**Subject: Wall plastering robot for our hire fleet**

We hire out plastering machines. Our customers can spray mortar quickly, but levelling it still takes two skilled people and a long straightedge. We want a battery-powered wall plastering robot that is pushed to the wall, sets itself plumb and draws a blade up the sprayed mortar. Spraying stays a separate job. We would take 200 a year.

It must level walls up to 4 m high in strips 1.3 m wide. We trowel the last 200 mm at floor and ceiling by hand anyway. A full-height pass should take under 30 seconds, and the wall should be within 4 mm under a 2 m straightedge. Reckon with 300 N of drag and 150 N of push from the mortar, spread along the blade, plus 10 kg clinging to it. The last strip is often only half a blade wide.

One person moves it, with no more than 200 N at the handles. It has to pass site doors 0.8 m wide and 2.0 m high; parts may come off for that if one person can refit them in ten minutes. Our tail lifts take 250 kg. Floors are out of level by up to 1.5 degrees in any direction.

Our chargers are 48 V, and one charge must last an eight-hour shift. Expect 5 to 40 °C, wet cement, grit, a wet sponge at best, and users who had five minutes of instruction. Emergency stops must follow EN ISO 13850, and whoever feeds the blade needs one too. Our depots repair everything themselves, so wearing parts should be ones that we can buy.

We can pay about €14,000 each. I assume that you're set up like other builders of site machines: foundry, moulding, forging, extrusion and electronics suppliers within reach, and your own machining, sheet-metal, welding and paint shops.

Regards,
Fleet purchasing

The designer's answer:

## What the wall asks of the machine

The blade needs at least 3.6 m of travel, yet the machine must fold to under 2.0 m for the doors. The worst load comes near the ceiling, where 150 N of push acts almost 3.5 m above any pivot in the base. There it makes about 520 N m.

The hoist's worst case is everything raised at once: 187 N of carriage and blade, 472 N of mast stages, 98 N of mortar and 300 N of drag, or 1,057 N.

## Folding 4 m into a doorway

| Choice | Taken | Alternative | Why it loses |
|---|---|---|---|
| Mast | fixed frame, two moving stages, a carriage | one moving stage | The carriage runs 1.67 m on its stage. The other 1.9 m is more than the stage's own 1.82 m bars. |
| Lift | one rope hoist for all three slides | a ball screw for each slide | At 0.35 m/s a 10 mm lead turns at 2,100 rpm; a 20 mm screw 1.7 m long whirls near 900. It also needs three drives. |
| Plumbing | mast tilts on the base; front wheels braked | four levelling legs | It takes four actuators either way, but four legs don't share the load on a rough slab. |
| Stage bars | solid aluminium, 30 x 30 | the same in steel | Four bars gain 34 kg. The hoist load becomes 1,390 N against 1,400 available. |

Each stage moves 1,065 mm and keeps all three pairs of guide blocks on its rails, 576 mm between the outer pairs. At the top the push bends the middle bars to about 42 MPa at their rail screws (307 N m on two bars). Even tripled at the threads' notches, that swing of ±21 MPa stays under the 95 MPa or so that 6061-T6 endures, and its yield is about 240 MPa, so stiffness governs.

## One motor, three slides

The servo gives 2.4 N m. Through a 40:1 worm at 66% and a 90 mm drum, that is 2.4 x 40 x 0.66 / 0.045 = 1,400 N, at 0.35 m/s. Its 3.2 N m brake holds the load, which asks at most 757 x 0.045 / 40 = 0.85 N m at rest.

Two 3 mm ropes share the work, and either breaks only at 6.4 kN, over five times the whole load with sheave friction. They run on a 60 mm circle round each sheave, 20 rope diameters.

The ropes raise the carriage first. It then meets the front stage and takes it along, and that stage takes the middle one. Stages come down by their own weight only, so a load cell and two switches watch for a slack rope or a stage that sticks. The hoist creeps at 40 mm/s through each hand-over.

## Keeping the blade plumb and in its plane

- **Pitch:** a 3 kN cylinder in a rear strut acts 363 mm from the mast's pivot. It gives 1,090 N m against 520, over ±3 degrees. Its cross bolt is a fitted one, so the strut has no play there.
- **Roll:** a 1.5 kN cylinder at 145 mm gives 217 N m. Half a blade in mortar puts 150 N of drag and 49 N of weight 0.325 m off centre, or 65 N m. The range is ±2 degrees.
- **Offset:** the cradle under the mast sits on a table with 50 mm of travel toward the wall, which sets the depth of cut.
- **Bend:** I estimate that the raised stages give 9 mm to the push. Steel rails on aluminium bars also bow with temperature. One inclinometer on the mast and one on the carriage read the bend, and the offset follows it.
- **Parking:** standing 2 mm askew over the 0.64 m wheelbase would set the blade's ends 4 mm apart, and a wrong distance from the wall would leave a step between strips. The lower edge strip therefore has a hole near each end, 1,280 mm apart, for two small plumb bobs from the machine's kit. With the blade down at its working tilt and the offset 10 mm out, the user pushes the machine until both bobs stand over a floor line 85 mm from the finished face. Read to 1 mm each, they leave the blade's ends about 2 mm apart at most. Once the brakes are on and the mast is plumb, the offset trims the bobs onto the line again, since plumbing can shift them 7 mm either way. They come off, and the offset moves the edge the last 10 mm.

Two shoes press on the front tyres with 1.5 kN each. Even at a friction of 0.2 they hold 600 N, against 150 N of push and 54 N from the floor's slope. The tyres' own grip on a wet floor is still to be worked out: near the ceiling the push alone takes 150 x 3.84 / 0.64 = 900 N off the front wheels.

## The blade and its arms

At its working tilt of 35 degrees the blade takes 295 N square to its face. On a 15 mm aluminium plate that makes only about 6 MPa at the hinge lugs, so the threads in its edges set the thickness: an M5 has 5 mm of metal on each side, where a 10 mm plate would leave 2.5 mm. Stainless strips are screwed on there and can be replaced. Slots set how far the lower one stands out.

The tilt cylinder gives 2 kN on a 40 mm lever, 80 N m, where the mortar and the blade's weight ask about 46.

The arms are 15 x 17 mm. If the blade jams, the cylinder reaches 2.6 kN and the near arm can see about 235 MPa. That is already all that S235 has, so the carriage cheeks are S355. If only the blade's near end is caught, S355 falls short too: about 2.4 kN on the near hinge, 141 mm out, makes some 475 MPa.

## Making 200 a year

Castings or special extrusions would need tooling that 200 machines a year repay slowly. The price therefore points to sawn, laser-cut and welded stock, with milling kept to guide seats and a few small blocks.

| Pieces | Material | Process | What it asks of the shape |
|---|---|---|---|
| Chassis, cradle, mast frame, strut | S235 | sawn or laser-cut, welded, powder-coated | guide seats and reamed bores finished after welding |
| Stage bars, cross plates, end plates | 6061-T6 | sawn or laser-cut, milled, drilled | a shoulder at each rail and block |
| Sheave blocks | 6061-T6 | milled | one straight slot |
| Carriage cheeks | S355 | laser-cut, milled | one groove for the guide block |
| Drum, sheaves, shafts | C45 | turned | sheave grooves and bearing seat in one chucking |
| Blade plate; edge strips | 6061-T6; stainless 304 | sawn; laser-cut and bent | threads along both edges |
| Cabinet, console, door, electrics box | DC01, 1.5 mm | laser-cut, bent | flat blanks, few bends |
| Floor pan, battery strap | galvanised DX51D | laser-cut; strap bent | no welds |
| Apron over the cradle's opening | EPDM | laser-cut | flat sheet |

Bought parts are the servo, gearbox, cylinders, rails and blocks, pillow blocks, wheels, battery, ropes and most controls. Depots can order all of them. A rope has a ready-made stud at the carriage and a plain end at the drum, so a spare can be reeved as bought.

## Leads and mortar

The drive and controls sit in a closed box behind a gasketed cover that comes off from outside. A coiled lead follows the carriage. The motor and encoder plugs differ, so they can't be crossed.

The stop button and the radio receiver's stop contacts act through a two-channel relay. It cuts motor power without the controller.

## Building and servicing it

The chassis gets its brakes and wheels, then the table and cradle, then the finished cabinet. The mast is built complete on the bench, stood in the cradle and pinned with one shaft. The strut's two halves are bolted together, and the blade goes on. The leads and the electrics box's cover come last. The 17 kg battery sits at the rear as a counterweight and comes out through a hatch.

A dirty guide can hold a stage up. The hoist then stops and creeps back up to carry the stage, but whoever cleans the guide would have only the hoist to keep it from dropping. Each machine therefore comes with a steel building prop, adjustable from 1.5 to 2.5 m and rated for at least 10 kN. The hoist lifts the front stage's foot to 1.5 m or more, where that stage also carries the middle one, and the prop is screwed tight between the floor and the middle of this foot. That takes about 3.4 m of headroom; in a lower room the hoist carries the stage where it is, and a squared timber is sawn to length and wedged under the foot instead. In a service setting the carriage then comes down alone, to 20 mm above the foot's buffers, and the isolator is switched off. The prop has at most 757 N to hold: 472 N of stages, 187 N of carriage and blade, and 98 N of mortar.

## Check against the brief

| Target | Verdict |
|---|---|
| 4 m walls, 200 mm left by hand | Met: about 155 mm at the floor and 160 mm under a 4 m ceiling, at working tilt |
| 1.3 m strip | Met |
| Pass under 30 s | Met by calculation: about 17 s, slowing to 0.15 m/s in the top metre |
| 4 mm under 2 m | To be tested; it depends on the bend correction, which can't follow quick changes of push, and on parking square and at the right distance, which the plumb bobs show to about 1 mm at each end |
| Mortar loads | Met by calculation: 1,057 N, or about 1,190 N with 2% friction at each of the six sheaves, on a 1,400 N hoist |
| Door 0.8 x 2.0 m | Met with the blade off and the carriage down: 1.93 m high, 0.61 m wide with the castors trailing, 0.79 m if both swing out, so they should trail through the door |
| Refit in ten minutes | To be tested: three pins and a 13 kg blade |
| 250 kg | Met: 210 kg |
| Floor 1.5 degrees out | Met: 2 degrees in roll, 3 in pitch |
| 48 V, eight hours | 48 V met. Shift to be tested: 1.68 kWh allows 210 W on average; one worst-case pass a minute takes about 80 W before motor losses, and the controls some 35 W |
| 200 N at the handles | To be tested: about 116 N at 3% rolling resistance up a 1.5 degree slope |
| 5 to 40 °C, wet cement, grit, a wet sponge | To be tested, above all bare aluminium in wet cement |
| Emergency stops, EN ISO 13850 | A stop button and a radio receiver with stop contacts are fitted; the receiver is bought as a set with a hand-held sender, whose latching stop button goes with whoever feeds the blade. Conformity is still to be assessed |
| Wearing parts that depots can buy | Partly met: ropes, wheels, bearings and guides are standard; edge strips, sheaves and brake shoes come only from us, so we keep them in stock and sell them as spares |
| Five minutes of instruction | To be tested; parking to a line needs some practice |
| €14,000 | Not costed; one hoist motor and tool-free processes serve it |

Two weak spots remain, and they must be put right before release:

- **Tipping:** fully raised, the machine tips at an estimated 6 degrees. The stages therefore rise only with both brakes on and the mast plumb within half a degree. A knock can still topple it, so safe standing is missed. It needs fold-out feet, interlocked with the hoist and within the 40 kg left for the tail lift, and the model doesn't have them. Still to be worked out are how far they reach toward the wall and to each side, how they bear on a rough floor without lifting the braked wheels, and which switches prove that they are down.
- **Blade arms:** a blade caught at one end can bend an arm. The arms must be taller than 17 mm, or the tilt cylinder's current limit lower.

design.py (build123d, millimetres) builds the pieces and their assembly, and ends with product, the parts list, where each made piece names the folder of its shop programs. Its other words: bodies: what moves as one, the first standing still; joins: how the copies of a body hold; joints: a tree, each at 0 in the pose drawn; stops: copies that meet at the end of a range; loops: pins that close a linkage; couples: gears, screws, belts and cables; followers: pushed along until they touch; cables: drawn only; order: each copy with the way it comes from, and how far; show: about six seconds of the product at work; slings: cloth or cord fast to two bodies; limbs: a latch, tab or flap that bends as part of its piece; yearly: how many are made in a year; spec: the ratings, loads, sizes and flows of such a product; drives: what moves each axis; tools: tool points with their payload; unit: two parts of one bought reducer or screw; tolerances: datums, sizes and fits that matter, by piece. Part 1 of 5:

FILE: design.py
"""Wall plastering robot, 4 m version: a pushed base, a self-plumbing three-part mast with a rope hoist, and a 1.3 m screed blade."""
from functools import cache
from math import acos, asin, atan2, cos, degrees, dist, hypot, pi, radians, sin, tan

from build123d import *

# x runs from the wall to the console and is 0 on the front axle; the door is on the -y side.

UP, DOWN, REAR, FRONT, FAR, NEAR = (0, 0, 1), (0, 0, -1), (1, 0, 0), (-1, 0, 0), (0, 1, 0), (0, -1, 0)
SIDES = (-1, 1)
ON_BASE = (Align.CENTER, Align.CENTER, Align.MIN)

# Metric fasteners; every screw that has no nylon nut is fitted with medium thread lock
PITCH = {3: 0.5, 4: 0.7, 5: 0.8, 6: 1, 8: 1.25, 10: 1.5, 12: 1.75, 16: 2}
CLEAR = {3: 3.4, 4: 4.5, 5: 5.5, 6: 6.6, 8: 9, 10: 11, 12: 12.5}
CAP_HEAD = {3: 5.5, 4: 7, 5: 8.5, 6: 10, 8: 13, 10: 16}
KEY = {3: 2.5, 4: 3, 5: 4, 6: 5, 8: 6, 10: 8}
SUNK_HEAD = 13.4  # ISO 10642 M6
HEXAGON = {4: (7, 2.8, 3.2), 5: (8, 3.5, 4.7), 6: (10, 4, 5.2), 8: (13, 5.3, 6.8), 10: (16, 6.4, 8.4), 12: (18, 7.5, 10.8)}  # across flats, head, nut
WASHER, PILLOW_WASHER = (12, 6.4, 1.6), (25, 10.5, 4)  # ISO 7089 M6, DIN 7349 M10
CLINCH = {4: (7.9, 5.4), 5: (8.7, 6.4)}  # self-clinching nuts: body, hole
RIVET_NUT, STANDOFF = {3: 5, 4: 6, 5: 7}, {3: 4.2, 5: 7.1}  # holes of rivet nuts and of self-clinching standoffs
SHOULDER = {6: (10, 4.5, 5, 9.5), 8: (13, 5.5, 6, 11), 10: (16, 7, 8, 13), 12: (18, 9, 10, 16)}  # ISO 7379: head, its height, thread, its length

# Wheels, forks and castors
WHEEL_D, WHEEL_W, RIM_D = 220, 50, 170
AXLE_Z, TRACK_Y = WHEEL_D / 2, 237
FORK_GAP, FORK_T, FORK_NOSE, FORK_TAIL = 64, 6, -82, 307
WHEEL_BEARING = (12, 32, 10)  # 6201
RING_GRIP = 0.01  # seats of outer rings that turn are M7
SPACER_D, SPACER_BORE = 18, 12.2
WHEEL_SPACER, BEARING_SPACER = (FORK_GAP - WHEEL_W) / 2, WHEEL_W - 2 * WHEEL_BEARING[2]
CASTOR_X, CASTOR_TRAIL, CASTOR_TURNS, CASTOR_LEG = 612, 30, (48, -70), 5
AXLE_L, AXLE_THREAD = 95, 30  # ISO 4014 M12: both bearings sit on its plain shank
STEM, STEM_BOSS_D, STEM_BOSS_L, BOSS_PLAY = 16, 25, 42, 0.1  # the boss is flush on top

# Chassis
TUBE, TUBE_WALL, TUBE_R = 40, 2.5, 4
PLUG_GRIP = 0.08  # the end plugs' ribs are 1 larger than the bore and bend over in it; they are drawn as a plain skirt
BASE_X0, BASE_X1, BASE_Y = 182, 664, 275
CHASSIS_Z = 265
CHASSIS_TOP, SIDE_RAIL_Y = CHASSIS_Z + TUBE, BASE_Y - TUBE / 2
CROSS_TUBES_X = (220, 494, BASE_X1 - TUBE / 2)
UPSTAND, UPSTAND_L = 20, 446
SKIRT_Z, SKIRT_SCREWS_X = 316, [215 + 104 * k for k in range(5)]
UPSTAND_BOLTS_X, UPSTAND_HOLE, UPSTAND_WAY = [SKIRT_SCREWS_X[2] + s * 80 for s in SIDES], 8, 14  # the cabinet may stand 1 to any side of its place
PAN_T, PAN_Y, PAN_SCREW_Y, PAN_GLAND = 1, 240, 150, (270, 180)
PAD_W, PAD_T, PAD_X0, PAD_X1 = 30, 12, 186, 660
PAD_TOP = CHASSIS_TOP + PAD_T

# Short electric cylinder, and the lugs that it is pinned to
CYL_CLOSED, CYL_STROKE, CYL_ROD, CYL_EYE, CYL_PIN = 155, 50, 20, 17.4, 8
CYL_PISTON = (24, 20, 44)  # diameter, length, and its place from the rear eye when closed
ROLL_STROKE, ROLL_LENGTH, PITCH_STROKE = 12, 180, 40  # they end at 2.4 and 3.2 degrees, before cradle or mast meet anything
LUG_T, LUG_GAP, LUG_H, LUG_W = 6, 18, 20, 26
LUG_Y, LUG_SPAN = (LUG_GAP + LUG_T) / 2, LUG_GAP + 2 * LUG_T

# Wheel brakes
BRAKE_X, BRAKE_BOX, BRAKE_WALL = 10, (80, 50, 126), 2
BRAKE_FOOT_T, BRAKE_LID_T, BRAKE_TAB_H = 4, 3, 10
BRAKE_LID_Z = CHASSIS_Z + BRAKE_FOOT_T + BRAKE_BOX[2]
BRAKE_EYE_Z, BRAKE_LEAD_Z = BRAKE_LID_Z + BRAKE_LID_T + BRAKE_TAB_H, 380
BRAKE_SCREWS = [(BRAKE_X + i * 49, j * 22) for i in SIDES for j in SIDES]
SHOE_PIN_Z, SHOE_TOP, SHOE_GAP, SHOE_L, SHOE_H, SHOE_STEP, SHOE_SOCKET = 240, 12, 4, 104, 40, 21, (20.25, 22.5)

# Profile rails: width, height, counterbore, its depth, screw. Blocks: width, length, steel body, height over the rail's seat, lift, holes across, holes along
RAIL = {20: (20, 17.5, 9.5, 8.5, 5), 15: (15, 15, 7.5, 5.3, 4)}  # HGR20, NH15
BLOCK = {20: (44, 77.5, 50.5, 30, 4.6, 32, 36), 15: (34, 74, 58, 28, 4.6, 26, 26)}  # HGH20CA; NH15BN, the long block: static moment 181 N m
BLOCK_THREAD, BLOCK_GRIP = 6, 4.5  # depth of the blocks' tapped holes; metal left under a sunk M5 x 10
RAIL_SEAT, BLOCK_SEAT = 1, 4  # every rail and block lies on a milled face, against a shoulder this high
SEAT_PLAY = 0.2  # the two of a pair are pushed to the same side of their grooves before they are screwed tight; they are drawn in the middle
RAIL_PITCH, RAIL_END, MAST_RAIL_L = 60, 20, 1780

# Offset table
TABLE_RAIL_X, TABLE_RAIL_Y, TABLE_RAIL_L = 190, 85, 280
TABLE_X, TABLE_L, TABLE_W, TABLE_T, TABLE_BLOCK_X = 354, 222, 226, 10, 72
TABLE_RAIL_Z = PAD_TOP - RAIL_SEAT
TABLE_Z = TABLE_RAIL_Z + BLOCK[20][3] - RAIL_SEAT
OFFSET_EYE_X, OFFSET_Z = 487, CHASSIS_TOP + LUG_H
OFFSET_PIN_X = OFFSET_EYE_X - CYL_CLOSED

# Pivots: UCP204 and UCPH204 pillow blocks on 20 mm shafts
SHAFT_D, SHAFT_PLAY, PIVOT_SHAFT_L, STRUT_SHAFT_L = 20, 0.04, 330, 240
BOSS_D, BOSS_L, MAST_BOSS_L, MAST_BOSS_SCREW = 30, 46, 62, 22
PILLOW_LOW, PILLOW_HIGH, PILLOW_BOLTS, PILLOW_FOOT, PILLOW_SCREW_Y = 33, 70, 95, 15, -14.5
BEARING_PAD = (130, 40, 12)
PIVOT_Z = TABLE_Z + TABLE_T + PILLOW_LOW
PILLOW_SLOT = (19, 13)
ROLL_BEARING_X, ROLL_SHAFT_X = 92, 350

# Cradle
BEAM_Y, BEAM_H, BEAM_X0 = 145, 30, 62
BEAM_TOP = PIVOT_Z - PILLOW_LOW - BEARING_PAD[2]
CROSS_BEAM_H, CROSS_BEAMS_X = 80, (220, 488)
ROLL_PIN_Z = BEAM_TOP + LUG_H
ROLL_EYE_Z = ROLL_PIN_Z + ROLL_LENGTH

# Mast frame
POST_X, POST_Y, POST_Z0, POST_Z1 = 130, 101, 78, 1835
POST_FRONT, POST_BACK, MAST_Y = POST_X - TUBE / 2, POST_X + TUBE / 2, POST_Y + TUBE / 2
LEVELS = [1220 + 288 * k for k in range(3)]  # the three pairs of guide blocks
LEVEL_H, BLOCK_BAR_T, SPACER_T = 76, 10, 20
SPACER_SCREWS = [(i * 55, j * 20) for i in SIDES for j in SIDES]
TIES_Z, MAST_HEAD_T, CLIP_Z = (104, 470), 10, 1520
STOP_BOLT_L, STOP_HEAD, STOP_PAD = 60, (13, 4), (12.5, 10)  # M10; the middle stage lands on its polyurethane pad
TILT_SENSOR_Y, SWITCH_HOLE, SWITCH_W, SWITCH_GAP = 26, 5, 18, 2
SWITCH_NOSE, SWITCH_HEEL = 22, 8  # the mast's two switches, from their screws to each end
SWITCH_TAB_T, SWITCH_TAB_LAP = 4, 12
POST_SLEEVE_D, TIE_VENT = 16, 5

# Stages
BAR, BAR_Y, BAR_Z0, BAR_Z1 = 30, 99, 82, 1905
FOOT_T, HEAD_T, CROSS_T = 15, 15, 15
SPACER_X = POST_FRONT - BLOCK_BAR_T - SPACER_T
MIDDLE_X = SPACER_X + BLOCK_SEAT - BLOCK[20][3] + RAIL_SEAT - BAR / 2
CROSS_X = MIDDLE_X - BAR / 2 - CROSS_T
FRONT_X = CROSS_X + BLOCK_SEAT - BLOCK[20][3] + RAIL_SEAT - BAR / 2
BAR_OUT, SHOULDER_Y = BAR_Y + BAR / 2, BAR_Y - BLOCK[20][0] / 2
STAGE_RAIL_Z, SIDE_RAIL_Z = 93, 123
END_SCREW_X, CROSS_SCREWS = 8, ((-9, 46), (9, -46))
DOWEL, DOWEL_L, DOWEL_Z, CROSS_WAIST = 6, 20, 15, 30
HEAD_BLOCK, HEAD_BLOCK_SCREW = (22, BAR, 30), (9, 17)  # it closes the rail's upper end
BUFFER_D, BUFFER_H, BUFFER_STUD = 16, 35, 15
CROSS_UP, CROSS_DOWN = BAR_Z1 - BUFFER_H - LEVELS[2], 55
STAGE_STROKE = LEVELS[0] - LEVEL_H / 2 - BAR_Z0 - BUFFER_H
MIDDLE_BUFFERS = [(SPACER_X + SPACER_T / 2, s * 18) for s in SIDES]
FRONT_BUFFERS = [(CROSS_X + 6, s * 22) for s in SIDES]
REST_BUFFERS = [(CROSS_X + 6, s * 105) for s in SIDES]
OVERRUN = 20  # the limit switches stop the hoist this far before the buffers
TONGUE_X, FOOT_NOTCH = POST_FRONT - 12, (6, 37)  # heat and cold bow bars and rails along x; the middle foot stays clear of the ties behind it and the front foot ahead
TOP_SWITCH_X, TOP_SWITCH_Z = TONGUE_X + SWITCH_GAP + SWITCH_NOSE, BAR_Z0 + STAGE_STROKE - OVERRUN  # it sees the middle foot's tongue
HOME_SWITCH_X, HOME_SWITCH_Y, HOME_SWITCH_Z = 88, 56, TIES_Z[0] - TUBE / 2 - SWITCH_TAB_T  # sheltered under a tab of the lower tie
TONGUE_Y = HOME_SWITCH_Y - SWITCH_NOSE - SWITCH_GAP  # the home switch sees this flank when the middle stage is down, so the bow leaves its gap alone

# Ropes and sheaves. Two 3 mm ropes 7 x 19 run side by side; each breaks at 6.4 kN, six times the whole load. Sheaves are 20 diameters, the drum 30
ROPE_D, ROPE_R, ROPE_SPACING, SHEAVE_D, SHEAVE_W, GROOVE_R = 3, 30, 10, 66, 18, 1.6
GROOVE_ANGLE, GROOVE_EDGE = 45, 0.5  # DIN 15061: the rim clears a rope up to 5.4 degrees of fleet; the drum gives 3.9 at most, each stage 0.9
SHEAVE_BEARING, SHEAVE_LIP = (12, 32, 14), 28  # 4201: its static 6.2 kN carry both falls at the hoist's peak, 5.6 kN
SHEAVE_BLOCK, SHEAVE_SLOT, SHEAVE_FLOOR, KEEPER_GAP = (32, 40, 50), 20, 6, 1  # a block's floor lies so close to the rim that a slack rope stays in its groove
SHEAVE_H, MAST_SHEAVE_H, MAST_BLOCK_H = SHEAVE_FLOOR + KEEPER_GAP + SHEAVE_D / 2, KEEPER_GAP + SHEAVE_D / 2, 72
SHEAVE_SCREWS = [(s * 10, s * 15) for s in SIDES]
SHEAVE_SPACER, SHEAVE_AXLE_L = (SPACER_D, SPACER_BORE, 2.9), (SHEAVE_BLOCK[1] + SHEAVE_SLOT) // 2
ROPE_Y = 56  # the ropes rise beside the strut, and each stage brings them half of the way to the middle
MAST_SHEAVES = [(175, ROPE_Y), (105, ROPE_Y)]
MIDDLE_SHEAVES = [(MAST_SHEAVES[1][0] - 2 * ROPE_R, ROPE_Y), (32, ROPE_Y / 2)]  # foot and head
FRONT_SHEAVES = [(MIDDLE_SHEAVES[1][0] - 2 * ROPE_R, ROPE_Y / 2), (-50, 0)]  # foot and head

# Hoist: size 050 worm gearbox, servo with a 70 pilot and a 90 bolt circle
HOIST_Z, HOIST_T, HOIST_BOLT_Z, HOIST_SPACER_T, HOIST_SPACER_W = 1010, 8, 98, 25, 92
GEAR_Y, GEAR_Z, GEAR_FOOT, GEAR_W, WORM_CENTRES, GEAR_RATIO = -36, 1003, 84, 94, 50, 40
GEAR_X = POST_BACK + HOIST_T + HOIST_SPACER_T + GEAR_FOOT
GEAR_BOLTS = [(i * 35, j * 40) for i in SIDES for j in SIDES]
MOTOR_X, MOTOR_Z, MOTOR_W, MOTOR_L, MOTOR_CAP = GEAR_X - WORM_CENTRES, GEAR_Z + 89, 88, 80, 17
SERVO_GLANDS = (-14, 6)
MOTOR_BOLTS = [(45 * cos(radians(a)), 45 * sin(radians(a))) for a in range(45, 360, 90)]
DRUM_D, DRUM_L, DRUM_NECK_D, DRUM_NECK_L, DRUM_HUB_L, DRUM_RECESS_D = 89, 132, 45, 5, 39, 66
DRUM_PITCH_D, DRUM_LEAD, DRUM_GROOVE = 90, 6.6, (1.8, 60)  # a two-start, left-hand groove: its floor and the angle of its flanks
DRUM_BORE, KEY_W, KEY_H, KEY_L, KEY_SEAT = 25, 8, 7, 125, 8.5  # DIN 6885 A
ROPE_HOLE, ROPE_HOLE_Z, ROPE_SCREW_R, END_THREAD = 3.5, DRUM_L - 8, 38.5, 19
DRUM_Y, DRUM_SHAFT_L, END_WASHER = GEAR_Y + GEAR_W / 2, GEAR_W + DRUM_HUB_L - 1, (34, 4)
GUARD_R, GUARD_T, GUARD_L, GUARD_SLOT = 48.5, 1.5, DRUM_L + 4, (14, 31)  # 2 clear of the ropes, which leave between these angles above the front
GUARD_ARM_T, GUARD_SCREW_X, GUARD_SCREWS_Z = 4, POST_BACK + HOIST_T + HOIST_SPACER_T / 2, (-25, 3)

# Strut
STRUT_PIN_X, STRUT_PIN_Z = POST_BACK + BEARING_PAD[2] + PILLOW_HIGH, 1722
STRUT_FOOT_X, STRUT_LUG_H, STRUT_LUG_GAP, STRUT_PIN = CROSS_BEAMS_X[1], 27, 28, 12
STRUT_FOOT_Z = BEAM_TOP + CROSS_BEAM_H + STRUT_LUG_H
STRUT_L = hypot(STRUT_FOOT_X - STRUT_PIN_X, STRUT_PIN_Z - STRUT_FOOT_Z)
STRUT_LEAN = degrees(atan2(STRUT_FOOT_X - STRUT_PIN_X, STRUT_PIN_Z - STRUT_FOOT_Z))
STRUT_D, STRUT_WALL, STRUT_NOSE = 42, 3, 24
SLEEVE_S, CROSS_BOLT_S, FLANGE_S = 440, 572, 742  # along the strut from its foot
FLANGE_D, FLANGE_T, FLANGE_BOLT_R = 100, 8, 38
FIT_BOLT_D, FIT_BOLT_SHANK, FIT_BOLT_L = 9, 41.5, 60  # DIN 609 M8 in reamed holes, so that the strut has no play

# Carriage
CARRIAGE_X0, CARRIAGE_X1, CARRIAGE_Z0, CARRIAGE_Z1 = -120, -2, 1783, BAR_Z1 - BUFFER_H
CHEEK_Y, CHEEK_T, ARM_H, CARRIAGE_BLOCK_Z = BAR_OUT - RAIL_SEAT + BLOCK[15][3] - BLOCK_SEAT, 15, 17, 1826
BRIDGE_X, BRIDGE_T, BRIDGE_SCREWS_Z = -102, 12, [1794 + 16 * k for k in range(3)]
SHIM_T = 0.5  # chosen from 0.3 to 0.8, so that the two blocks stand at the rails' measured span
BRIDGE_BACK, BRIDGE_Y = BRIDGE_X + BRIDGE_T / 2, CHEEK_Y - SHIM_T
CARRIAGE_BUFFERS = [(-48, s * (CHEEK_Y + CHEEK_T / 2)) for s in SIDES]
CARRIAGE_STROKE = CARRIAGE_Z0 - BAR_Z0 - BUFFER_H
LIFT_TOP = 2 * STAGE_STROKE
ANCHOR_X, ANCHOR, ANCHOR_SCREW_Y = FRONT_SHEAVES[1][0] - ROPE_R, (32, 42, 20), 15
STUD_Y, STUD_THREAD, STUD_BARREL, LOAD_CELL, YOKE_T = 6, 56, (7, 28), (32, 20, 12), 6  # the ropes pull through a ring load cell
YOKE_Z, YOKE_SPIGOT = CARRIAGE_Z0 - LOAD_CELL[2] - YOKE_T, (LOAD_CELL[1] - 0.2, 2)
STUD_HOLE, TAKE_UP = 7.5, 20  # the barrels pass freely through anchor and cell; each nut draws its rope in or lets it out this far
STUD_Z = YOKE_Z + YOKE_T + YOKE_SPIGOT[1] + TAKE_UP
FRONT_FOOT_X, SWITCH_EAR_X = CARRIAGE_BUFFERS[0][0] - 10, BRIDGE_BACK + SWITCH_W + SWITCH_GAP  # the lower limit switch passes the foot's ear and sees it
SWITCH_REACH, SWITCH_TAIL = 71, 5  # the carriage's two switches, from their screws to each end
LOW_SWITCH_Y, LOW_SWITCH_Z = 33, BAR_Z0 + CARRIAGE_STROKE - OVERRUN + SWITCH_REACH
STAGE_SWITCH_Y, STAGE_LAG = 21, 10  # it sees an ear of the front head, and opens when the carriage is this far below that stage's buffers
STAGE_SWITCH_Z = BAR_Z1 + STAGE_LAG - SWITCH_REACH
CHEEK_CLIP_X = -16
JUNCTION_Y, JUNCTION_Z, JUNCTION_HOLE = 75, 1843, 38

# Blade and its tilt cylinder
BLADE_L, BLADE_H, BLADE_T, BLADE_X, BLADE_Z = 1300, 150, 15, -283, 1775
STRIP_T, STRIP_R, STRIP_SCREWS_Y = 3, 4, [152 * k for k in range(-4, 5)]
PLUMB_X, PLUMB_Y, PLUMB_HOLE = 50, 640, 3  # two plumb bobs hang from the lower strip while the machine is parked
HINGE_X, HINGE_Z, BLADE_PIN, BUSH_D, BUSH_FLANGE = -261, 1852, 10, 12, 1
PIN_THREAD, HINGE_PIN_L, LINK_PIN_L, END_PLAY = SHOULDER[BLADE_PIN][2], 20, 30, 0.5
BLADE_LUG_T, BLADE_LUG_SCREWS = 15, (-30, 10)
BLADE_LUG_Y = CHEEK_Y - BUSH_FLANGE - END_PLAY - BLADE_LUG_T / 2
HORN_PIN_X, HORN_PIN_Z, HORN_SCREWS = HINGE_X + 24, HINGE_Z - 32, (-4, 36)
TILT_X, TILT_Y, TILT_STROKE, TILT_RANGE = -76, -56, 40, 60  # the cylinder swings on trunnions; its tube lies behind the near arm
TILT_CASE, TILT_CAN, TILT_TUBE, TILT_ROD, TILT_PISTON = 36, (30, 102, 7), (26, 130), 18, (22, 15, 60)
TILT_L, TILT_WINDOW, HORN_Y = TILT_X - HORN_PIN_X, 36, TILT_Y + BUSH_FLANGE / 2
TRUNNION_T, TRUNNION_SCREW_Z = 10, 14
TRUNNION_Y = TILT_CASE / 2 + END_PLAY + BUSH_FLANGE + TRUNNION_T / 2
TRUNNION_SCREWS = [(TILT_Y + i * TRUNNION_Y, HORN_PIN_Z + j * TRUNNION_SCREW_Z) for i in SIDES for j in SIDES]
BLADE_SCREWS = [(s * BLADE_LUG_Y, HINGE_Z + z) for s in SIDES for z in BLADE_LUG_SCREWS] + [(HORN_Y, HORN_PIN_Z + z) for z in HORN_SCREWS]

# Cabinet and door
SHEET, SHEET_R, CABINET_TOP, SHOULDER_R = 1.5, 1.5, 838, 42
UPSTAND_Y = BASE_Y - SHEET - UPSTAND / 2
DOORWAY_X0, DOORWAY_X1, DOORWAY_Z0, DOORWAY_Z1, DOOR_GAP, DOOR_RIM = 200, 614, 349, 779, 2.5, 18
DOOR_W, DOOR_H, DOOR_Z = DOORWAY_X1 - DOORWAY_X0 - 2 * DOOR_GAP, DOORWAY_Z1 - DOORWAY_Z0 - 2 * DOOR_GAP, (DOORWAY_Z0 + DOORWAY_Z1) / 2
DOOR_X, DOOR_PIN_IN, DOOR_PIN_L, DOOR_SPACER_T, HINGE_LUG_T = DOORWAY_X1 - DOOR_GAP, 11, 10, 3, 6
DOOR_PIN_X, DOOR_PIN_Y = DOOR_X - DOOR_PIN_IN, -BASE_Y + DOOR_PIN_IN
LATCH_X, LATCH_Z, LATCH_SCREWS_Z, DOOR_STOP_T = 260, 592, (-22, -60), 3
BELLOWS_X, BELLOWS_D, BELLOWS_H = 400, 164, 112
STRUT_HOLE_X, STRUT_HOLE = 386, 156  # clears the strut with offset, pitch and roll all at their ends
CRADLE_OPENING = (364, 135)
APRON_T, APRON_Y, APRON_Z0, APRON_NOTCH = 2, 195, 312, (54, 80)  # a rubber flap keeps mortar out of that opening
APRON_SCREW_Z, APRON_SCREWS_Y, APRON_STRIP = 535, [120 * k - 180 for k in range(4)], (3, 20)
APRON_ROOT = -APRON_STRIP[1] / 2 - 2  # it bends just under its strip
GLAND_HOLE, POWER_GLAND_HOLE, BUTTON_HOLE = 16.3, 20.3, 22.3
POWER_GLAND = (-226, 784)
GLANDS = [(-194, 784), (-TRACK_Y, BRAKE_LEAD_Z - 3), (TRACK_Y, BRAKE_LEAD_Z - 3), (-215, 520), (-215, 550)]  # the servo's signals, the brakes, the two sensors on the mast
AERIAL = (472, -112)
ISOLATOR, CHARGE_SOCKET = (-150, 740), (-80, 740)
HATCH_Z, HATCH, HATCHWAY = 495, (464, 366), (420, 340)  # the battery comes out at the back
HATCH_SCREWS = [(s * 221, k * 155) for s in SIDES for k in (-1, 0, 1)]
UPPER_VENTS, LOWER_VENTS = (120, 730), (120, 395)

# Console; s runs down its slope
CONSOLE_X0, CONSOLE_X1, CONSOLE_Y, CONSOLE_TOP, CONSOLE_SLOPE = 487, 525, 215, 1051, 52
CONSOLE_KNEE = CONSOLE_TOP - (BASE_X1 - CONSOLE_X1) * tan(radians(CONSOLE_SLOPE))
SCREEN_S, SCREEN_OPENING, SCREEN_SCREWS = 125, (138, 192), [(i * 60, j * 104) for i in SIDES for j in SIDES]
BUTTON_Y, STOP_S, BUTTONS_S = -155, 56, (105, 155)
HANDLE_Y, HANDLE_S, HANDLE_L, HANDLE_H, HANDLE_D, HANDLE_R = 195, 20, 192, 49, 14, 21
BACKING_T, BACKING_END = 4, 9
SOCKET, RECEIVER_Y, RECEIVER_Z, RECEIVER_HOLE = (165, 1000), 85, 1034, 60
LOOM_CLIPS_Y, LOOM_CLIP_Z = (63, -115), 1004
ACCESS_HOLE = 12  # a driver reaches each upper handle screw through the console's front
ACCESS_Z = CONSOLE_TOP - HANDLE_S / sin(radians(CONSOLE_SLOPE)) - (CONSOLE_X1 - CONSOLE_X0) / tan(radians(CONSOLE_SLOPE))

# Electrics: a closed box in the far side of the cabinet, under a gasketed cover
BOX_X, BOX_Y, BOX_Z, BOX = 423, 173, 588, (426, 364)
BOX_DEEP, BOX_MOUTH = BASE_Y - SHEET - BOX_Y, (BOX[0] - 8, BOX[1] - 8)
GASKET_W, GASKET_T, COVER_POST, COVER = 10, 6, 6, (466, 404)
COVER_Y = BASE_Y - SHEET + COVER_POST  # on its standoffs the cover squeezes the gasket by a quarter
COVER_SCREWS = [(i * 225, j * 194) for i in (-1, -1 / 3, 1 / 3, 1) for j in SIDES] + [(i * 225, j * 65) for i in SIDES for j in SIDES]
MODULES = {  # middle in the box, width, height, depth
    "Servo drive": ((143, 84), 110, 165, 55), "Logic controller": ((3, 117), 140, 100, 70), "Converter": ((-142, -110), 100, 120, 45),
    "Contactor": ((-168, 78), 70, 85, 70), "Fuse holder": ((-142, -10), 60, 60, 35), "Braking resistor": ((178, -100), 45, 115, 22), "Terminal strip": ((3, -135), 130, 55, 32),
    "Safety relay": ((-102, 76), 50, 100, 72), "Control fuse holder": ((-30, -81), 60, 46, 35)}
ENTRIES, ENTRY_SLOT, ENTRY_WAYS = [((118, -100), 90), ((-142, 152), 0)], (112, 32), [(16 * k, s * 8) for s in SIDES for k in range(-3, 4)]  # for the leads from below and from above
BOARD_AT, BOARD, BOARD_POST = (3, -10), (150, 90, 1.6), 10
CHANNELS = {"blade tilt": -56, "offset": -35, "pitch": -14, "roll": 14, "far brake": 35, "near brake": 56}  # where each motor's socket stands on the board
SOCKET_V, SUPPLY_TERMINAL, CONTROL_HEADER = -37, -50, (28, 36)
BOARD_SCREWS = [(i * 70, j * 40) for i in (-1, 0, 1) for j in SIDES]
BATTERY_X, BATTERY, TRAY_T, TRAY_Y, TRAY_RIM = 588, (130, 330, 255), 2.5, 205, 20
BATTERY_Z, STRAP_W, STRAP_SCREW_Y = PAD_TOP + TRAY_T, 30, 186
BAIL_X, BAIL, BATTERY_POST = 38, (14, 130, 34), (-42, 110)
CUSHION_L, CUSHION_T, CUSHION_SQUEEZE = 320, 6, 2
STRAP_H = BATTERY[2] + CUSHION_T - CUSHION_SQUEEZE


# ---------------------------------------------------------------- features that many pieces share

def at(x, y, z, way=UP, across=None):
    """A place whose z axis points along way."""
    return Location(Plane((x, y, z), x_dir=across or (FAR if way[0] else REAR), z_dir=way))


def outline(*corners, r=2):
    """A closed outline with round corners; a third number is that corner's own radius."""
    face = Face(Wire.make_polygon([corner[:2] for corner in corners]))
    for u, v, *own in corners:
        if radius := own[0] if own else r:
            face = face.fillet_2d(radius, [face.vertices().sort_by_distance((u, v, 0))[0]])
    add(face)


def mirrored(*corners):
    """Corners on the +v side, then their mirror images back along the -v side."""
    return [*corners, *[(u, -v, *own) for u, v, *own in reversed(corners)]]


def folded(plane, corners, t, r):
    """The section of a bent sheet: the corners are those of one face, and the metal lies to its left."""
    with BuildSketch(plane) as section:
        left = [(b - a).normalized().cross(Vector(DOWN)) for a, b in zip(map(Vector, corners), map(Vector, corners[1:]))]
        mitres = [left[0], *[(p + q) / (1 + p.dot(q)) for p, q in zip(left, left[1:])], left[-1]]
        other = [tuple(Vector(c) + m * t)[:2] for c, m in zip(corners, mitres)]
        turns = [p.cross(q).Z > 0 for p, q in zip(left, left[1:])]
        face = [0, *[r + t if turn else r for turn in turns], 0]
        back = [0, *[r if turn else r + t for turn in turns], 0]
        outline(*[(*c, k) for c, k in zip(corners, face)], *reversed([(*c, k) for c, k in zip(other, back)]))
    return section.sketch


def tube_section(plane, w, h, wall=TUBE_WALL, r=TUBE_R):
    with BuildSketch(plane) as section:
        RectangleRounded(w, h, r)
        RectangleRounded(w - 2 * wall, h - 2 * wall, r - wall, mode=Mode.SUBTRACT)
    return section.sketch


def turned(*corners):
    """Half of a round piece's section, as radius and height, ready to revolve about z."""
    with BuildSketch(Plane.XZ) as section:
        outline(*corners, r=0)
    return section.sketch


def holes(spots, way, d, depth):
    with Locations(*[at(*spot, way) for spot in spots]):
        Cylinder(d / 2, depth, align=ON_BASE, mode=Mode.SUBTRACT)


def blind_threads(spots, way, size, depth):
    """Tapped holes; the tap drill goes three pitches further and leaves its point."""
    core, end = (size - PITCH[size]) / 2, depth + 3 * PITCH[size]
    with Locations(*[at(*spot, way) for spot in spots]):
        Cylinder(size / 2, depth, align=ON_BASE, mode=Mode.SUBTRACT)
        Cylinder(core, end, align=ON_BASE, mode=Mode.SUBTRACT)
        with Locations((0, 0, end)):
            Cone(core, 0, core / tan(radians(59)), align=ON_BASE, mode=Mode.SUBTRACT)


def counterbores(spots, way, size, depth):
    """For the screws of the guide blocks."""
    holes(spots, way, CLEAR[size], depth)
    holes(spots, way, CAP_HEAD[size] + 1, depth - BLOCK_GRIP)


def block(xs, ys, zs, mode=Mode.ADD):
    with Locations((min(xs), min(ys), min(zs))):
        Box(*[abs(b - a) for a, b in (xs, ys, zs)], align=Align.MIN, mode=mode)


def boss(spot, way, d, length):
    with Locations(at(*spot, way)):
        Cylinder(d / 2, length, align=ON_BASE)


def vents(y, z):
    with Locations((y, z)), GridLocations(70, 14, 2, 6):
        SlotOverall(60, 5, mode=Mode.SUBTRACT)


def hexagon(across, z):
    with BuildSketch(Plane.XY.offset(z)) as section:
        RegularPolygon(across / 2, 6, major_radius=False)
    return section.sketch


def rail_holes(length):
    return [RAIL_END + RAIL_PITCH * k for k in range(length // RAIL_PITCH + 1)]


def block_holes(size):
    """Across and along a guide block."""
    return [(i * BLOCK[size][5] / 2, j * BLOCK[size][6] / 2) for i in SIDES for j in SIDES]


def sheave_holes(x, y, hung=False):
    return [(x + (-u if hung else u), y + v) for u, v in SHEAVE_SCREWS]


def module_terminals(name):
    _, w, h, _ = MODULES[name]
    rows = SIDES if name == "Safety relay" else (-1,)
    return [(10 * k - w // 10 * 5, row * (h / 2 - 20)) for row in rows for k in range(1, w // 10)]


def module_holes(name):
    _, w, h, _ = MODULES[name]
    return [(s * (w / 2 - 10), s * (h / 2 - 6)) for s in SIDES]


END_SCREWS = [(i * END_SCREW_X, j * BAR_Y) for i in SIDES for j in SIDES]
HEAD_BLOCK_SCREWS = [((BAR + HEAD_BLOCK[0]) / 2, s * BAR_Y) for s in SIDES]
SLOPE = Plane((CONSOLE_X1 - CONSOLE_X0, 0, CONSOLE_TOP - CABINET_TOP), x_dir=(cos(radians(CONSOLE_SLOPE)), 0, -sin(radians(CONSOLE_SLOPE))), z_dir=(sin(radians(CONSOLE_SLOPE)), 0, cos(radians(CONSOLE_SLOPE))))


# ---------------------------------------------------------------- chassis

def make_chassis_rail(side):
    bolts = [(x - BASE_X0, side * (UPSTAND_Y - SIDE_RAIL_Y)) for x in UPSTAND_BOLTS_X]
    with BuildPart() as rail:
        extrude(tube_section(Plane.YZ, TUBE, TUBE), BASE_X1 - BASE_X0)
        holes([(CASTOR_X - BASE_X0, 0, TUBE / 2)], DOWN, STEM_BOSS_D, TUBE)
        holes([(x, y, TUBE / 2) for x, y in bolts], DOWN, UPSTAND_HOLE, TUBE_WALL)
        holes([(x, y, -TUBE / 2) for x, y in bolts], UP, UPSTAND_WAY, TUBE_WALL)  # bolt and washer pass this wall
    return rail.part


def make_side_rail():
    return make_chassis_rail(-1)


def make_far_side_rail():
    return make_chassis_rail(1)


def make_cross_tube():
    with BuildPart() as tube:
        extrude(tube_section(Plane.XZ, TUBE, TUBE), BASE_Y - TUBE, both=True)
        holes([(0, s * PAN_SCREW_Y, -TUBE / 2) for s in SIDES], UP, RIVET_NUT[5], TUBE_WALL)  # for the floor pan
    return tube.part


def make_castor_boss():
    with BuildPart() as sleeve:
        Cylinder((STEM_BOSS_D - BOSS_PLAY) / 2, STEM_BOSS_L)
        chamfer(sleeve.edges().filter_by(GeomType.CIRCLE), 0.5)
        Hole(STEM / 2)  # M16
    return sleeve.part


def make_upstand():
    """It is screwed into the cabinet's skirt first, and then bolted to the side rail from below."""
    with BuildPart() as bar:
        Box(UPSTAND_L, UPSTAND, UPSTAND, align=ON_BASE)
        blind_threads([(x - SKIRT_SCREWS_X[2], UPSTAND / 2, SKIRT_Z - CHASSIS_TOP) for x in SKIRT_SCREWS_X], NEAR, 5, 12)
        holes([(x - SKIRT_SCREWS_X[2], 0, 0) for x in UPSTAND_BOLTS_X], UP, 6, UPSTAND)  # M6
    return bar.part


def make_rail_pad():
    """The rail's seat is milled in the welded chassis."""
    with BuildPart() as pad:
        Box(PAD_X1 - PAD_X0, PAD_W, PAD_T, align=(Align.MIN, Align.CENTER, Align.MIN))
        with BuildSketch(Plane.XY.offset(PAD_T)):
            Rectangle(PAD_X1 - PAD_X0, RAIL[20][0] + SEAT_PLAY, align=(Align.MIN, Align.CENTER))
        extrude(amount=-RAIL_SEAT, mode=Mode.SUBTRACT)
        holes([(TABLE_RAIL_X - PAD_X0 + s, 0, PAD_T) for s in rail_holes(TABLE_RAIL_L)], DOWN, 5, PAD_T)  # M5
    return pad.part


def make_fork_plate():
    top = CHASSIS_Z - FORK_T - AXLE_Z
    with BuildPart() as plate:
        with BuildSketch(Plane.XZ):
            outline((FORK_NOSE, top, 0), (FORK_NOSE, 78, 10), (-4, -105, 41), (72, 48, 10), (204, top - 15, 20), (FORK_TAIL, top - 15), (FORK_TAIL, top, 0))
            Circle(CLEAR[12] / 2, mode=Mode.SUBTRACT)
        extrude(amount=FORK_T / 2, both=True)
        with BuildSketch(Plane.XZ):
            outline((-53, 128), (-21, 28), (18, 28), (74, 128), r=4)
        extrude(amount=FORK_T, both=True, mode=Mode.SUBTRACT)
    return plate.part


def make_fork_deck():
    with BuildPart() as deck:
        with BuildSketch():
            outline(*mirrored((FORK_NOSE, FORK_GAP / 2 + FORK_T), (FORK_TAIL, FORK_GAP / 2 + FORK_T)))
            Circle(CYL_ROD / 2 + 0.3, mode=Mode.SUBTRACT)  # guides the brake's rod
        extrude(amount=FORK_T)
        holes([(x, y, FORK_T) for x, y in BRAKE_SCREWS], DOWN, 6, FORK_T)  # M6
    return deck.part


def make_clevis_lug():
    with BuildPart() as lug:
        with BuildSketch(Plane.XZ):
            outline((-LUG_W / 2, -LUG_H, 0), (LUG_W / 2, -LUG_H, 0), (LUG_W / 2, 11, 10), (-LUG_W / 2, 11, 10))
        extrude(amount=LUG_T / 2, both=True)
        holes([(0, -LUG_T / 2, 0)], FAR, CYL_PIN, LUG_T)
    return lug.part


def make_battery_tray():
    half = BATTERY[0] / 2 + 2 * TRAY_T + 1
    with BuildPart() as tray:
        extrude(folded(Plane.XZ, [(-half, TRAY_RIM), (-half, 0), (half, 0), (half, TRAY_RIM)], TRAY_T, TRAY_T), TRAY_Y, both=True)
        holes([(0, s * STRAP_SCREW_Y, TRAY_T) for s in SIDES], DOWN, CLINCH[5][1], TRAY_T)
    return tray.part


def make_battery_strap():
    half, top, toe = BATTERY[1] / 2 + 2 * SHEET, STRAP_H, STRAP_SCREW_Y + 12
    with BuildPart() as strap:
        extrude(folded(Plane.YZ, [(-toe, 0), (-half, 0), (-half, top), (half, top), (half, 0), (toe, 0)], SHEET, SHEET_R), STRAP_W / 2, both=True)
        holes([(0, s * STRAP_SCREW_Y, SHEET) for s in SIDES], DOWN, CLEAR[5], SHEET)
    return strap.part


def make_floor_pan():
    """It closes the chassis from fork to fork, and behind the forks from side rail to side rail."""
    tail, between = FORK_TAIL + 1 - CROSS_TUBES_X[0], TRACK_Y - FORK_GAP / 2 - FORK_T - 1
    with BuildPart() as pan:
        with BuildSketch():
            outline(*mirrored((-TUBE / 2, between), (tail, between, 1), (tail, PAN_Y), (BASE_X1 - CROSS_TUBES_X[0], PAN_Y)), r=5)
            with Locations(*[(x - CROSS_TUBES_X[0], s * PAN_SCREW_Y) for x in CROSS_TUBES_X for s in SIDES]):
                Circle(3.5, mode=Mode.SUBTRACT)
            with Locations(*[(x, 0) for x in (60, 350)]):
                Circle(4, mode=Mode.SUBTRACT)  # drains
            with Locations((PAN_GLAND[0] - CROSS_TUBES_X[0], PAN_GLAND[1])):
                Circle(GLAND_HOLE / 2, mode=Mode.SUBTRACT)
        extrude(amount=PAN_T)
    return pan.part


def make_spacer(d, bore, length):
    with BuildPart() as spacer:
        Cylinder(d / 2, length)
        Hole(bore / 2)
    return spacer.part


def make_wheel_spacer():
    return make_spacer(SPACER_D, SPACER_BORE, WHEEL_SPACER)


def make_bearing_spacer():
    return make_spacer(SPACER_D, SPACER_BORE, BEARING_SPACER)


# ---------------------------------------------------------------- wheel brakes

def make_brake_housing():
    with BuildPart() as housing:
        extrude(tube_section(Plane.XY, *BRAKE_BOX[:2], BRAKE_WALL), BRAKE_BOX[2])
        holes([(BRAKE_BOX[0] / 2, 0, BRAKE_LEAD_Z - CHASSIS_Z - BRAKE_FOOT_T)], FRONT, 9, BRAKE_WALL)
    return housing.part


def make_brake_foot():
    with BuildPart() as foot:
        with BuildSketch():
            RectangleRounded(116, 64, 5)
            RectangleRounded(BRAKE_BOX[0] - 6, BRAKE_BOX[1] - 6, 3, mode=Mode.SUBTRACT)
            with Locations(*[(x - BRAKE_X, y) for x, y in BRAKE_SCREWS]):
                Circle(CLEAR[6] / 2, mode=Mode.SUBTRACT)
        extrude(amount=BRAKE_FOOT_T)
    return foot.part


def make_brake_lid():
    with BuildPart() as lid:
        with BuildSketch():
            RectangleRounded(*BRAKE_BOX[:2], TUBE_R)
            with Locations((-BRAKE_X, 0)):
                Rectangle(21, LUG_GAP, mode=Mode.SUBTRACT)  # the cylinder's eye comes through
        extrude(amount=BRAKE_LID_T)
    return lid.part


def make_brake_tab():
    with BuildPart() as tab:
        with BuildSketch(Plane.XZ):
            outline((-23, -BRAKE_TAB_H, 0), (23, -BRAKE_TAB_H, 0), (23, -7), (0, 16, 11), (-23, -7))
        extrude(amount=LUG_T / 2, both=True)
        holes([(0, -LUG_T / 2, 0)], FAR, CYL_PIN + 0.1, LUG_T)
    return tab.part


def make_brake_shoe():
    with BuildPart() as shoe:
        block((-SHOE_L / 2, SHOE_L / 2), (-LUG_SPAN / 2, LUG_SPAN / 2), (SHOE_TOP - SHOE_H, SHOE_TOP - SHOE_STEP))
        block((-LUG_SPAN / 2, LUG_SPAN / 2), (-LUG_SPAN / 2, LUG_SPAN / 2), (SHOE_TOP - SHOE_STEP, SHOE_TOP))
        with BuildSketch(Plane.XZ):
            with Locations((0, AXLE_Z + SHOE_GAP - SHOE_PIN_Z)):
                Circle(WHEEL_D / 2)
        extrude(amount=LUG_SPAN, both=True, mode=Mode.SUBTRACT)
        holes([(0, 0, SHOE_TOP)], DOWN, *SHOE_SOCKET)
        holes([(-LUG_SPAN / 2, 0, 0)], REAR, CYL_PIN + 0.1, LUG_SPAN)
    return shoe.part


# ---------------------------------------------------------------- table and cradle

def make_table():
    with BuildPart() as table:
        with BuildSketch():
            RectangleRounded(TABLE_L, TABLE_W, 5)
            with Locations((40, 0)):
                RectangleRounded(50, 60, 8, mode=Mode.SUBTRACT)
        extrude(amount=TABLE_T)
        with BuildSketch(), GridLocations(0, 2 * TABLE_RAIL_Y, 1, 2):
            Rectangle(TABLE_L, BLOCK[20][0] + SEAT_PLAY)  # the blocks' seats, milled after welding
        extrude(amount=RAIL_SEAT, mode=Mode.SUBTRACT)
        holes([(i * TABLE_BLOCK_X + v, j * TABLE_RAIL_Y + u, TABLE_T) for i in SIDES for j in SIDES for u, v in block_holes(20)], DOWN, CLEAR[5], TABLE_T)
        holes([(i * ROLL_BEARING_X, j * PILLOW_BOLTS / 2, TABLE_T) for i in SIDES for j in SIDES], DOWN, 10, TABLE_T)  # M10
    return table.part


def make_gallows():
    high, side = ROLL_EYE_Z - TABLE_Z - TABLE_T, -TABLE_W / 2
    with BuildPart() as plate:
        with BuildSketch(Plane.YZ):
            outline((side + 4, 0, 0), (side + 60, 0, 0), (side + 36, high + 17, 12), (-BEAM_Y - 12, high + 17, 10), (-BEAM_Y - 12, high - 11, 8), (side + 4, high - 11, 8))
        extrude(amount=LUG_T / 2, both=True)
        holes([(-LUG_T / 2, -BEAM_Y, high)], REAR, CYL_PIN, LUG_T)
    return plate.part


def make_cradle_beam():
    with BuildPart() as beam:
        extrude(tube_section(Plane.YZ, TUBE, BEAM_H), CROSS_BEAMS_X[1] + TUBE / 2 - BEAM_X0)
    return beam.part


def make_cross_beam():
    with BuildPart() as beam:
        extrude(tube_section(Plane.XZ, TUBE, CROSS_BEAM_H), BEAM_Y + TUBE / 2 - 5, both=True)
        holes([(-TUBE / 2, 0, PIVOT_Z - BEAM_TOP - CROSS_BEAM_H / 2)], REAR, BOSS_D, TUBE)
        holes([(0, 0, CROSS_BEAM_H / 2)], DOWN, 10.5, TUBE_WALL)  # the way to the set screw
    return beam.part


def make_boss(length, screw):
    bore, out, end = SHAFT_D / 2, (BOSS_D - BOSS_PLAY) / 2, length / 2
    with BuildPart() as sleeve:
        revolve(turned(*mirrored((bore, end - 0.5), (bore + 0.5, end), (out - 0.5, end), (out, end - 0.5))), Axis.Z)
        holes([(BOSS_D / 2, 0, screw)], FRONT, 8, BOSS_D / 2)  # M8 set screw
    return sleeve.part


def make_pivot_boss():
    return make_boss(BOSS_L, 0)


def make_mast_boss():  # its set screw stands inboard of the post, where a key reaches it between the stages' bars
    return make_boss(MAST_BOSS_L, MAST_BOSS_SCREW)


def make_bearing_pad():
    with BuildPart() as pad:
        Box(*BEARING_PAD, align=ON_BASE)
        holes([(s * PILLOW_BOLTS / 2, 0, BEARING_PAD[2]) for s in SIDES], DOWN, 10, BEARING_PAD[2])  # M10
    return pad.part


def make_strut_lug():
    with BuildPart() as lug:
        with BuildSketch(Plane.XZ):
            outline((-16, -STRUT_LUG_H, 0), (16, -STRUT_LUG_H, 0), (16, 15, 14), (-16, 15, 14))
        extrude(amount=LUG_T / 2, both=True)
        holes([(0, -LUG_T / 2, 0)], FAR, STRUT_PIN, LUG_T)
    return lug.part


def make_shaft(length):
    with BuildPart() as shaft:
        Cylinder((SHAFT_D - SHAFT_PLAY) / 2, length)
        chamfer(shaft.edges().filter_by(GeomType.CIRCLE), 1)
    return shaft.part


def make_pivot_shaft():
    return make_shaft(PIVOT_SHAFT_L)


def make_strut_shaft():
    return make_shaft(STRUT_SHAFT_L)


# ---------------------------------------------------------------- mast frame

def make_mast_post():
    with BuildPart() as post:
        extrude(tube_section(Plane.XY, TUBE, TUBE), POST_Z1 - POST_Z0)
        holes([(0, -TUBE / 2, PIVOT_Z - POST_Z0)], FAR, BOSS_D, TUBE)
        holes([(-TUBE / 2, 0, HOIST_Z - POST_Z0 + s * HOIST_BOLT_Z) for s in SIDES], REAR, POST_SLEEVE_D, TUBE)
        holes([(-TUBE / 2, 0, CLIP_Z - POST_Z0)], REAR, RIVET_NUT[4], TUBE)
        holes([(TOP_SWITCH_X - POST_X, TUBE / 2, TOP_SWITCH_Z - POST_Z0 + s * SWITCH_HOLE) for s in SIDES], NEAR, RIVET_NUT[3], TUBE_WALL)
    return post.part


def make_post_sleeve():  # keeps the hoist's bolts from crushing the tube
    return make_spacer(POST_SLEEVE_D - BOSS_PLAY, CLEAR[8], TUBE)


def make_mast_tie():
    with BuildPart() as tie:
        extrude(tube_section(Plane.XZ, TUBE, TUBE), POST_Y - TUBE / 2, both=True)
        holes([(0, 0, -TUBE / 2)], UP, TIE_VENT, TUBE_WALL)  # it vents the weld
    return tie.part


def make_switch_tab():
    """Its origin is between the home switch's screws; its rear end laps under the lower tie."""
    front, rear = -SWITCH_W / 2 - 1, POST_FRONT + SWITCH_TAB_LAP - HOME_SWITCH_X
    with BuildPart() as tab:
        with BuildSketch():
            outline((front, 2 - SWITCH_NOSE), (rear, 2 - SWITCH_NOSE), (rear, SWITCH_HEEL), (front, SWITCH_HEEL))
        extrude(amount=SWITCH_TAB_T)
        holes([(s * SWITCH_HOLE, 0, SWITCH_TAB_T) for s in SIDES], DOWN, 3, SWITCH_TAB_T)  # M3
    return tab.part


def make_block_bar():
    """The fronts of all three are milled into one plane in the welded frame."""
    with BuildPart() as bar:
        Box(BLOCK_BAR_T, 2 * MAST_Y - 10, LEVEL_H, align=(Align.MIN, Align.CENTER, Align.CENTER))
        holes([(0, y, z) for y, z in SPACER_SCREWS], REAR, CLEAR[8], BLOCK_BAR_T)
        holes([(0, s * TILT_SENSOR_Y, 0) for s in SIDES], REAR, 4, BLOCK_BAR_T)  # M4; the top bar carries the inclinometer
    return bar.part

def make_mast_head():
    (rear, y), (front, _) = [(x - POST_X, y) for x, y in MAST_SHEAVES]
    half, reach, wide = TUBE / 2, SHEAVE_BLOCK[0] / 2, SHEAVE_BLOCK[1] / 2 + 4
    with BuildPart() as head:
        with BuildSketch():
            outline((-half, -MAST_Y), (half, -MAST_Y), (half, y - wide), (rear + reach, y - wide), (rear + reach, y + wide), (half, y + wide), (half, MAST_Y),
                    (-half, MAST_Y), (-half, y + wide), (front - reach, y + wide), (front - reach, y - wide), (-half, y - wide), r=4)
        extrude(amount=MAST_HEAD_T)
        holes([(u - POST_X, v, MAST_HEAD_T) for sheave in MAST_SHEAVES for u, v in sheave_holes(*sheave)], DOWN, 5, MAST_HEAD_T)  # M5
        holes([(0, s * POST_Y, MAST_HEAD_T) for s in SIDES], DOWN, 10, MAST_HEAD_T)  # M10 stop bolts
    return head.part


def block_steps(high):
    """At each end of a plate, a guide block's seat and the shoulder that it is pushed against."""
    for s in SIDES:
        block((0, BLOCK_SEAT), (s * SHOULDER_Y, s * (MAST_Y + 1)), (-high, high), Mode.SUBTRACT)


def make_spacer_plate():
    with BuildPart() as plate:
        Box(SPACER_T, 2 * MAST_Y + 2, LEVEL_H, align=(Align.MIN, Align.CENTER, Align.CENTER))
        block_steps(LEVEL_H)
        counterbores([(SPACER_T, s * BAR_Y + y, z) for s in SIDES for y, z in block_holes(20)], FRONT, 5, SPACER_T - BLOCK_SEAT)
        holes([(SPACER_T, y, z) for y, z in SPACER_SCREWS], FRONT, 8, SPACER_T)  # M8
    return plate.part


# ---------------------------------------------------------------- hoist and sheaves

def make_hoist_plate():
    end, inner, up = HOIST_BOLT_Z + 14, HOIST_BOLT_Z - 14, GEAR_Z - HOIST_Z
    with BuildPart() as plate:
        with BuildSketch(Plane.YZ):
            outline(*mirrored((-MAST_Y, inner), (-MAST_Y, end), (MAST_Y, end), (MAST_Y, inner), (GEAR_Y + 50, inner - 16, 12)), (GEAR_Y - 50, -inner, 8), (GEAR_Y - 50, inner, 8), r=3)
            with Locations((GEAR_Y, up)):
                RectangleRounded(40, 100, 10, mode=Mode.SUBTRACT)
            with Locations(*[(i * POST_Y, j * HOIST_BOLT_Z) for i in SIDES for j in SIDES], *[(GEAR_Y + y, up + z) for y, z in GEAR_BOLTS]):
                Circle(CLEAR[8] / 2, mode=Mode.SUBTRACT)
        extrude(amount=HOIST_T)
    return plate.part


def make_hoist_spacer():
    with BuildPart() as spacer:
        Box(HOIST_SPACER_T, HOIST_SPACER_W, 120, align=(Align.MIN, Align.CENTER, Align.CENTER))
        holes([(0, y, z) for y, z in GEAR_BOLTS], REAR, CLEAR[8], HOIST_SPACER_T)
        blind_threads([(HOIST_SPACER_T / 2, HOIST_SPACER_W / 2, z) for z in GUARD_SCREWS_Z], NEAR, 5, 13)  # for the drum's guard
    return spacer.part


def make_drum():
    bore, neck, barrel, recess = DRUM_BORE / 2, DRUM_NECK_D / 2, DRUM_D / 2, DRUM_RECESS_D / 2
    root, floor, deep = (DRUM_PITCH_D - ROPE_D) / 2, DRUM_GROOVE[0] / 2, 1.2
    mouth = floor + deep * tan(radians(DRUM_GROOVE[1] / 2))
    groove = turned((root, -floor), (root + deep, -mouth), (root + deep, mouth), (root, floor))
    turn = sweep(groove, Helix(DRUM_LEAD, DRUM_LEAD, root, lefthand=True), is_frenet=True)
    with BuildPart() as drum:
        revolve(turned((bore, 0.5), (bore + 0.5, 0), (neck, 0), (neck, DRUM_NECK_L), (barrel, DRUM_NECK_L), (barrel, DRUM_L), (recess, DRUM_L), (recess, DRUM_HUB_L), (bore, DRUM_HUB_L)), Axis.Z)
        for start in (0, 180):
            for k in range(-round(ROPE_HOLE_Z / DRUM_LEAD), 2):
                add(Pos(0, 0, ROPE_HOLE_Z + k * DRUM_LEAD) * Rot(0, 0, start) * turn, mode=Mode.SUBTRACT)
        block((0, KEY_SEAT + KEY_H + 0.3), (-KEY_W / 2, KEY_W / 2), (0, DRUM_HUB_L), Mode.SUBTRACT)
        for s in SIDES:  # behind three dead turns, each rope's plain end goes through a hole, where a set screw holds it
            holes([(s * barrel, 0, ROPE_HOLE_Z)], (-s, 0, 0), ROPE_HOLE, barrel - recess + 1)
            blind_threads([(s * ROPE_SCREW_R, 0, DRUM_L)], DOWN, 5, 9)
    return drum.part


def make_drum_guard():
    """A rolled sleeve that keeps hands out and slack turns in their grooves."""
    with BuildPart() as guard:
        with BuildSketch(Plane.XZ):
            with Locations((GUARD_R, 0)):
                Rectangle(GUARD_T, GUARD_L, align=Align.MIN)
        revolve(axis=Axis.Z, revolution_arc=360 - GUARD_SLOT[1] + GUARD_SLOT[0])
    return guard.part


def make_guard_end():
    with BuildPart() as end:
        Cylinder(GUARD_R + GUARD_T, GUARD_T, align=ON_BASE)
    return end.part


def make_guard_arm():
    """Its origin is on the drum's axis."""
    x, (low, high) = GUARD_SCREW_X - GEAR_X, GUARD_SCREWS_Z
    with BuildPart() as arm:
        with BuildSketch(Plane.XZ):
            outline((x - 10, low - 15), (0, low - 15), (0, high + 9), (x - 10, high + 9), r=4)
            Circle(GUARD_R + GUARD_T, mode=Mode.SUBTRACT)
            with Locations((x, low), (x, high)):
                Circle(CLEAR[5] / 2, mode=Mode.SUBTRACT)
        extrude(amount=-GUARD_ARM_T)
    return arm.part


def make_drum_shaft():
    with BuildPart() as shaft:
        Cylinder((DRUM_BORE - SHAFT_PLAY) / 2, DRUM_SHAFT_L)
        chamfer(shaft.edges().filter_by(GeomType.CIRCLE), 1)
        with BuildSketch(Plane.YZ.offset(KEY_SEAT)):
            SlotOverall(KEY_L + 0.2, KEY_W, rotation=90)
        extrude(amount=KEY_H, mode=Mode.SUBTRACT)
        for s in SIDES:
            blind_threads([(0, 0, s * DRUM_SHAFT_L / 2)], (0, 0, -s), 8, END_THREAD)
    return shaft.part


def make_end_washer():
    with BuildPart() as washer:
        Cylinder(END_WASHER[0] / 2, END_WASHER[1], align=ON_BASE)
        Hole(CLEAR[8] / 2)
    return washer.part


def make_sheave():
    half, out, seat, root = SHEAVE_W / 2, SHEAVE_D / 2, (SHEAVE_BEARING[1] - RING_GRIP) / 2, ROPE_R - ROPE_D / 2
    flank = radians(GROOVE_ANGLE / 2)
    apex = root + GROOVE_R - GROOVE_R / sin(flank)
    mouth = (out - apex) * tan(flank)
    grooves = [corner for z in (-ROPE_SPACING / 2, ROPE_SPACING / 2) for corner in ((out, z - mouth, GROOVE_EDGE), (apex, z, GROOVE_R), (out, z + mouth, GROOVE_EDGE))]
    with BuildPart() as sheave:
        revolve(turned((SHEAVE_LIP / 2, -half), (out, -half), *grooves, (out, half), (seat + 0.5, half), (seat, half - 0.5), (seat, -SHEAVE_BEARING[2] / 2), (SHEAVE_LIP / 2, -SHEAVE_BEARING[2] / 2)), Axis.Z)
    return sheave.part


def make_fork(high, slot, axle):
    long, wide, _ = SHEAVE_BLOCK
    with BuildPart() as fork:
        Box(long, wide, high, align=ON_BASE)
        block((-long, long), (-SHEAVE_SLOT / 2, SHEAVE_SLOT / 2), slot, Mode.SUBTRACT)
        holes([(x, y, high) for x, y in SHEAVE_SCREWS], DOWN, CLEAR[5], high)
        holes([(0, -wide / 2, axle)], FAR, SHEAVE_BEARING[0], wide / 2)
        holes([(0, 0, axle)], FAR, 10, wide / 2)  # M10
    return fork.part


def make_sheave_block():
    return make_fork(SHEAVE_BLOCK[2], (SHEAVE_FLOOR, SHEAVE_BLOCK[2]), SHEAVE_H)


def make_mast_sheave_block():
    """The ropes run over the top of its sheave, so it is closed above."""
    return make_fork(MAST_BLOCK_H, (0, 2 * MAST_SHEAVE_H), MAST_SHEAVE_H)


def make_sheave_spacer():
    return make_spacer(*SHEAVE_SPACER)


# ---------------------------------------------------------------- stages

@cache
def make_stage_bar():
    """What all four bars have: the rail on the back, and the end plates."""
    with BuildPart() as bar:
        Box(BAR, BAR, BAR_Z1 - BAR_Z0, align=ON_BASE)
        with BuildSketch():
            with Locations((BAR / 2, 0)):
                Rectangle(2 * RAIL_SEAT, RAIL[20][0] + SEAT_PLAY)
        extrude(amount=BAR_Z1 - BAR_Z0, mode=Mode.SUBTRACT)
        blind_threads([(BAR / 2 - RAIL_SEAT, 0, STAGE_RAIL_Z - BAR_Z0 + s) for s in rail_holes(MAST_RAIL_L)], FRONT, 5, 13)
        blind_threads([(s * END_SCREW_X, 0, 0) for s in SIDES], UP, 6, 15)
        blind_threads([(s * END_SCREW_X, 0, BAR_Z1 - BAR_Z0) for s in SIDES], DOWN, 6, 15)
    return bar.part


def make_middle_bar():
    with BuildPart() as bar:
        add(make_stage_bar())
        blind_threads([(-BAR / 2, y, level - BAR_Z0 + z) for level in LEVELS for y, z in CROSS_SCREWS], REAR, 6, 16)
        holes([(BAR / 2, 0, level - BAR_Z0 + DOWEL_Z) for level in LEVELS], FRONT, DOWEL, BAR)  # reamed with the rail's seat
    return bar.part
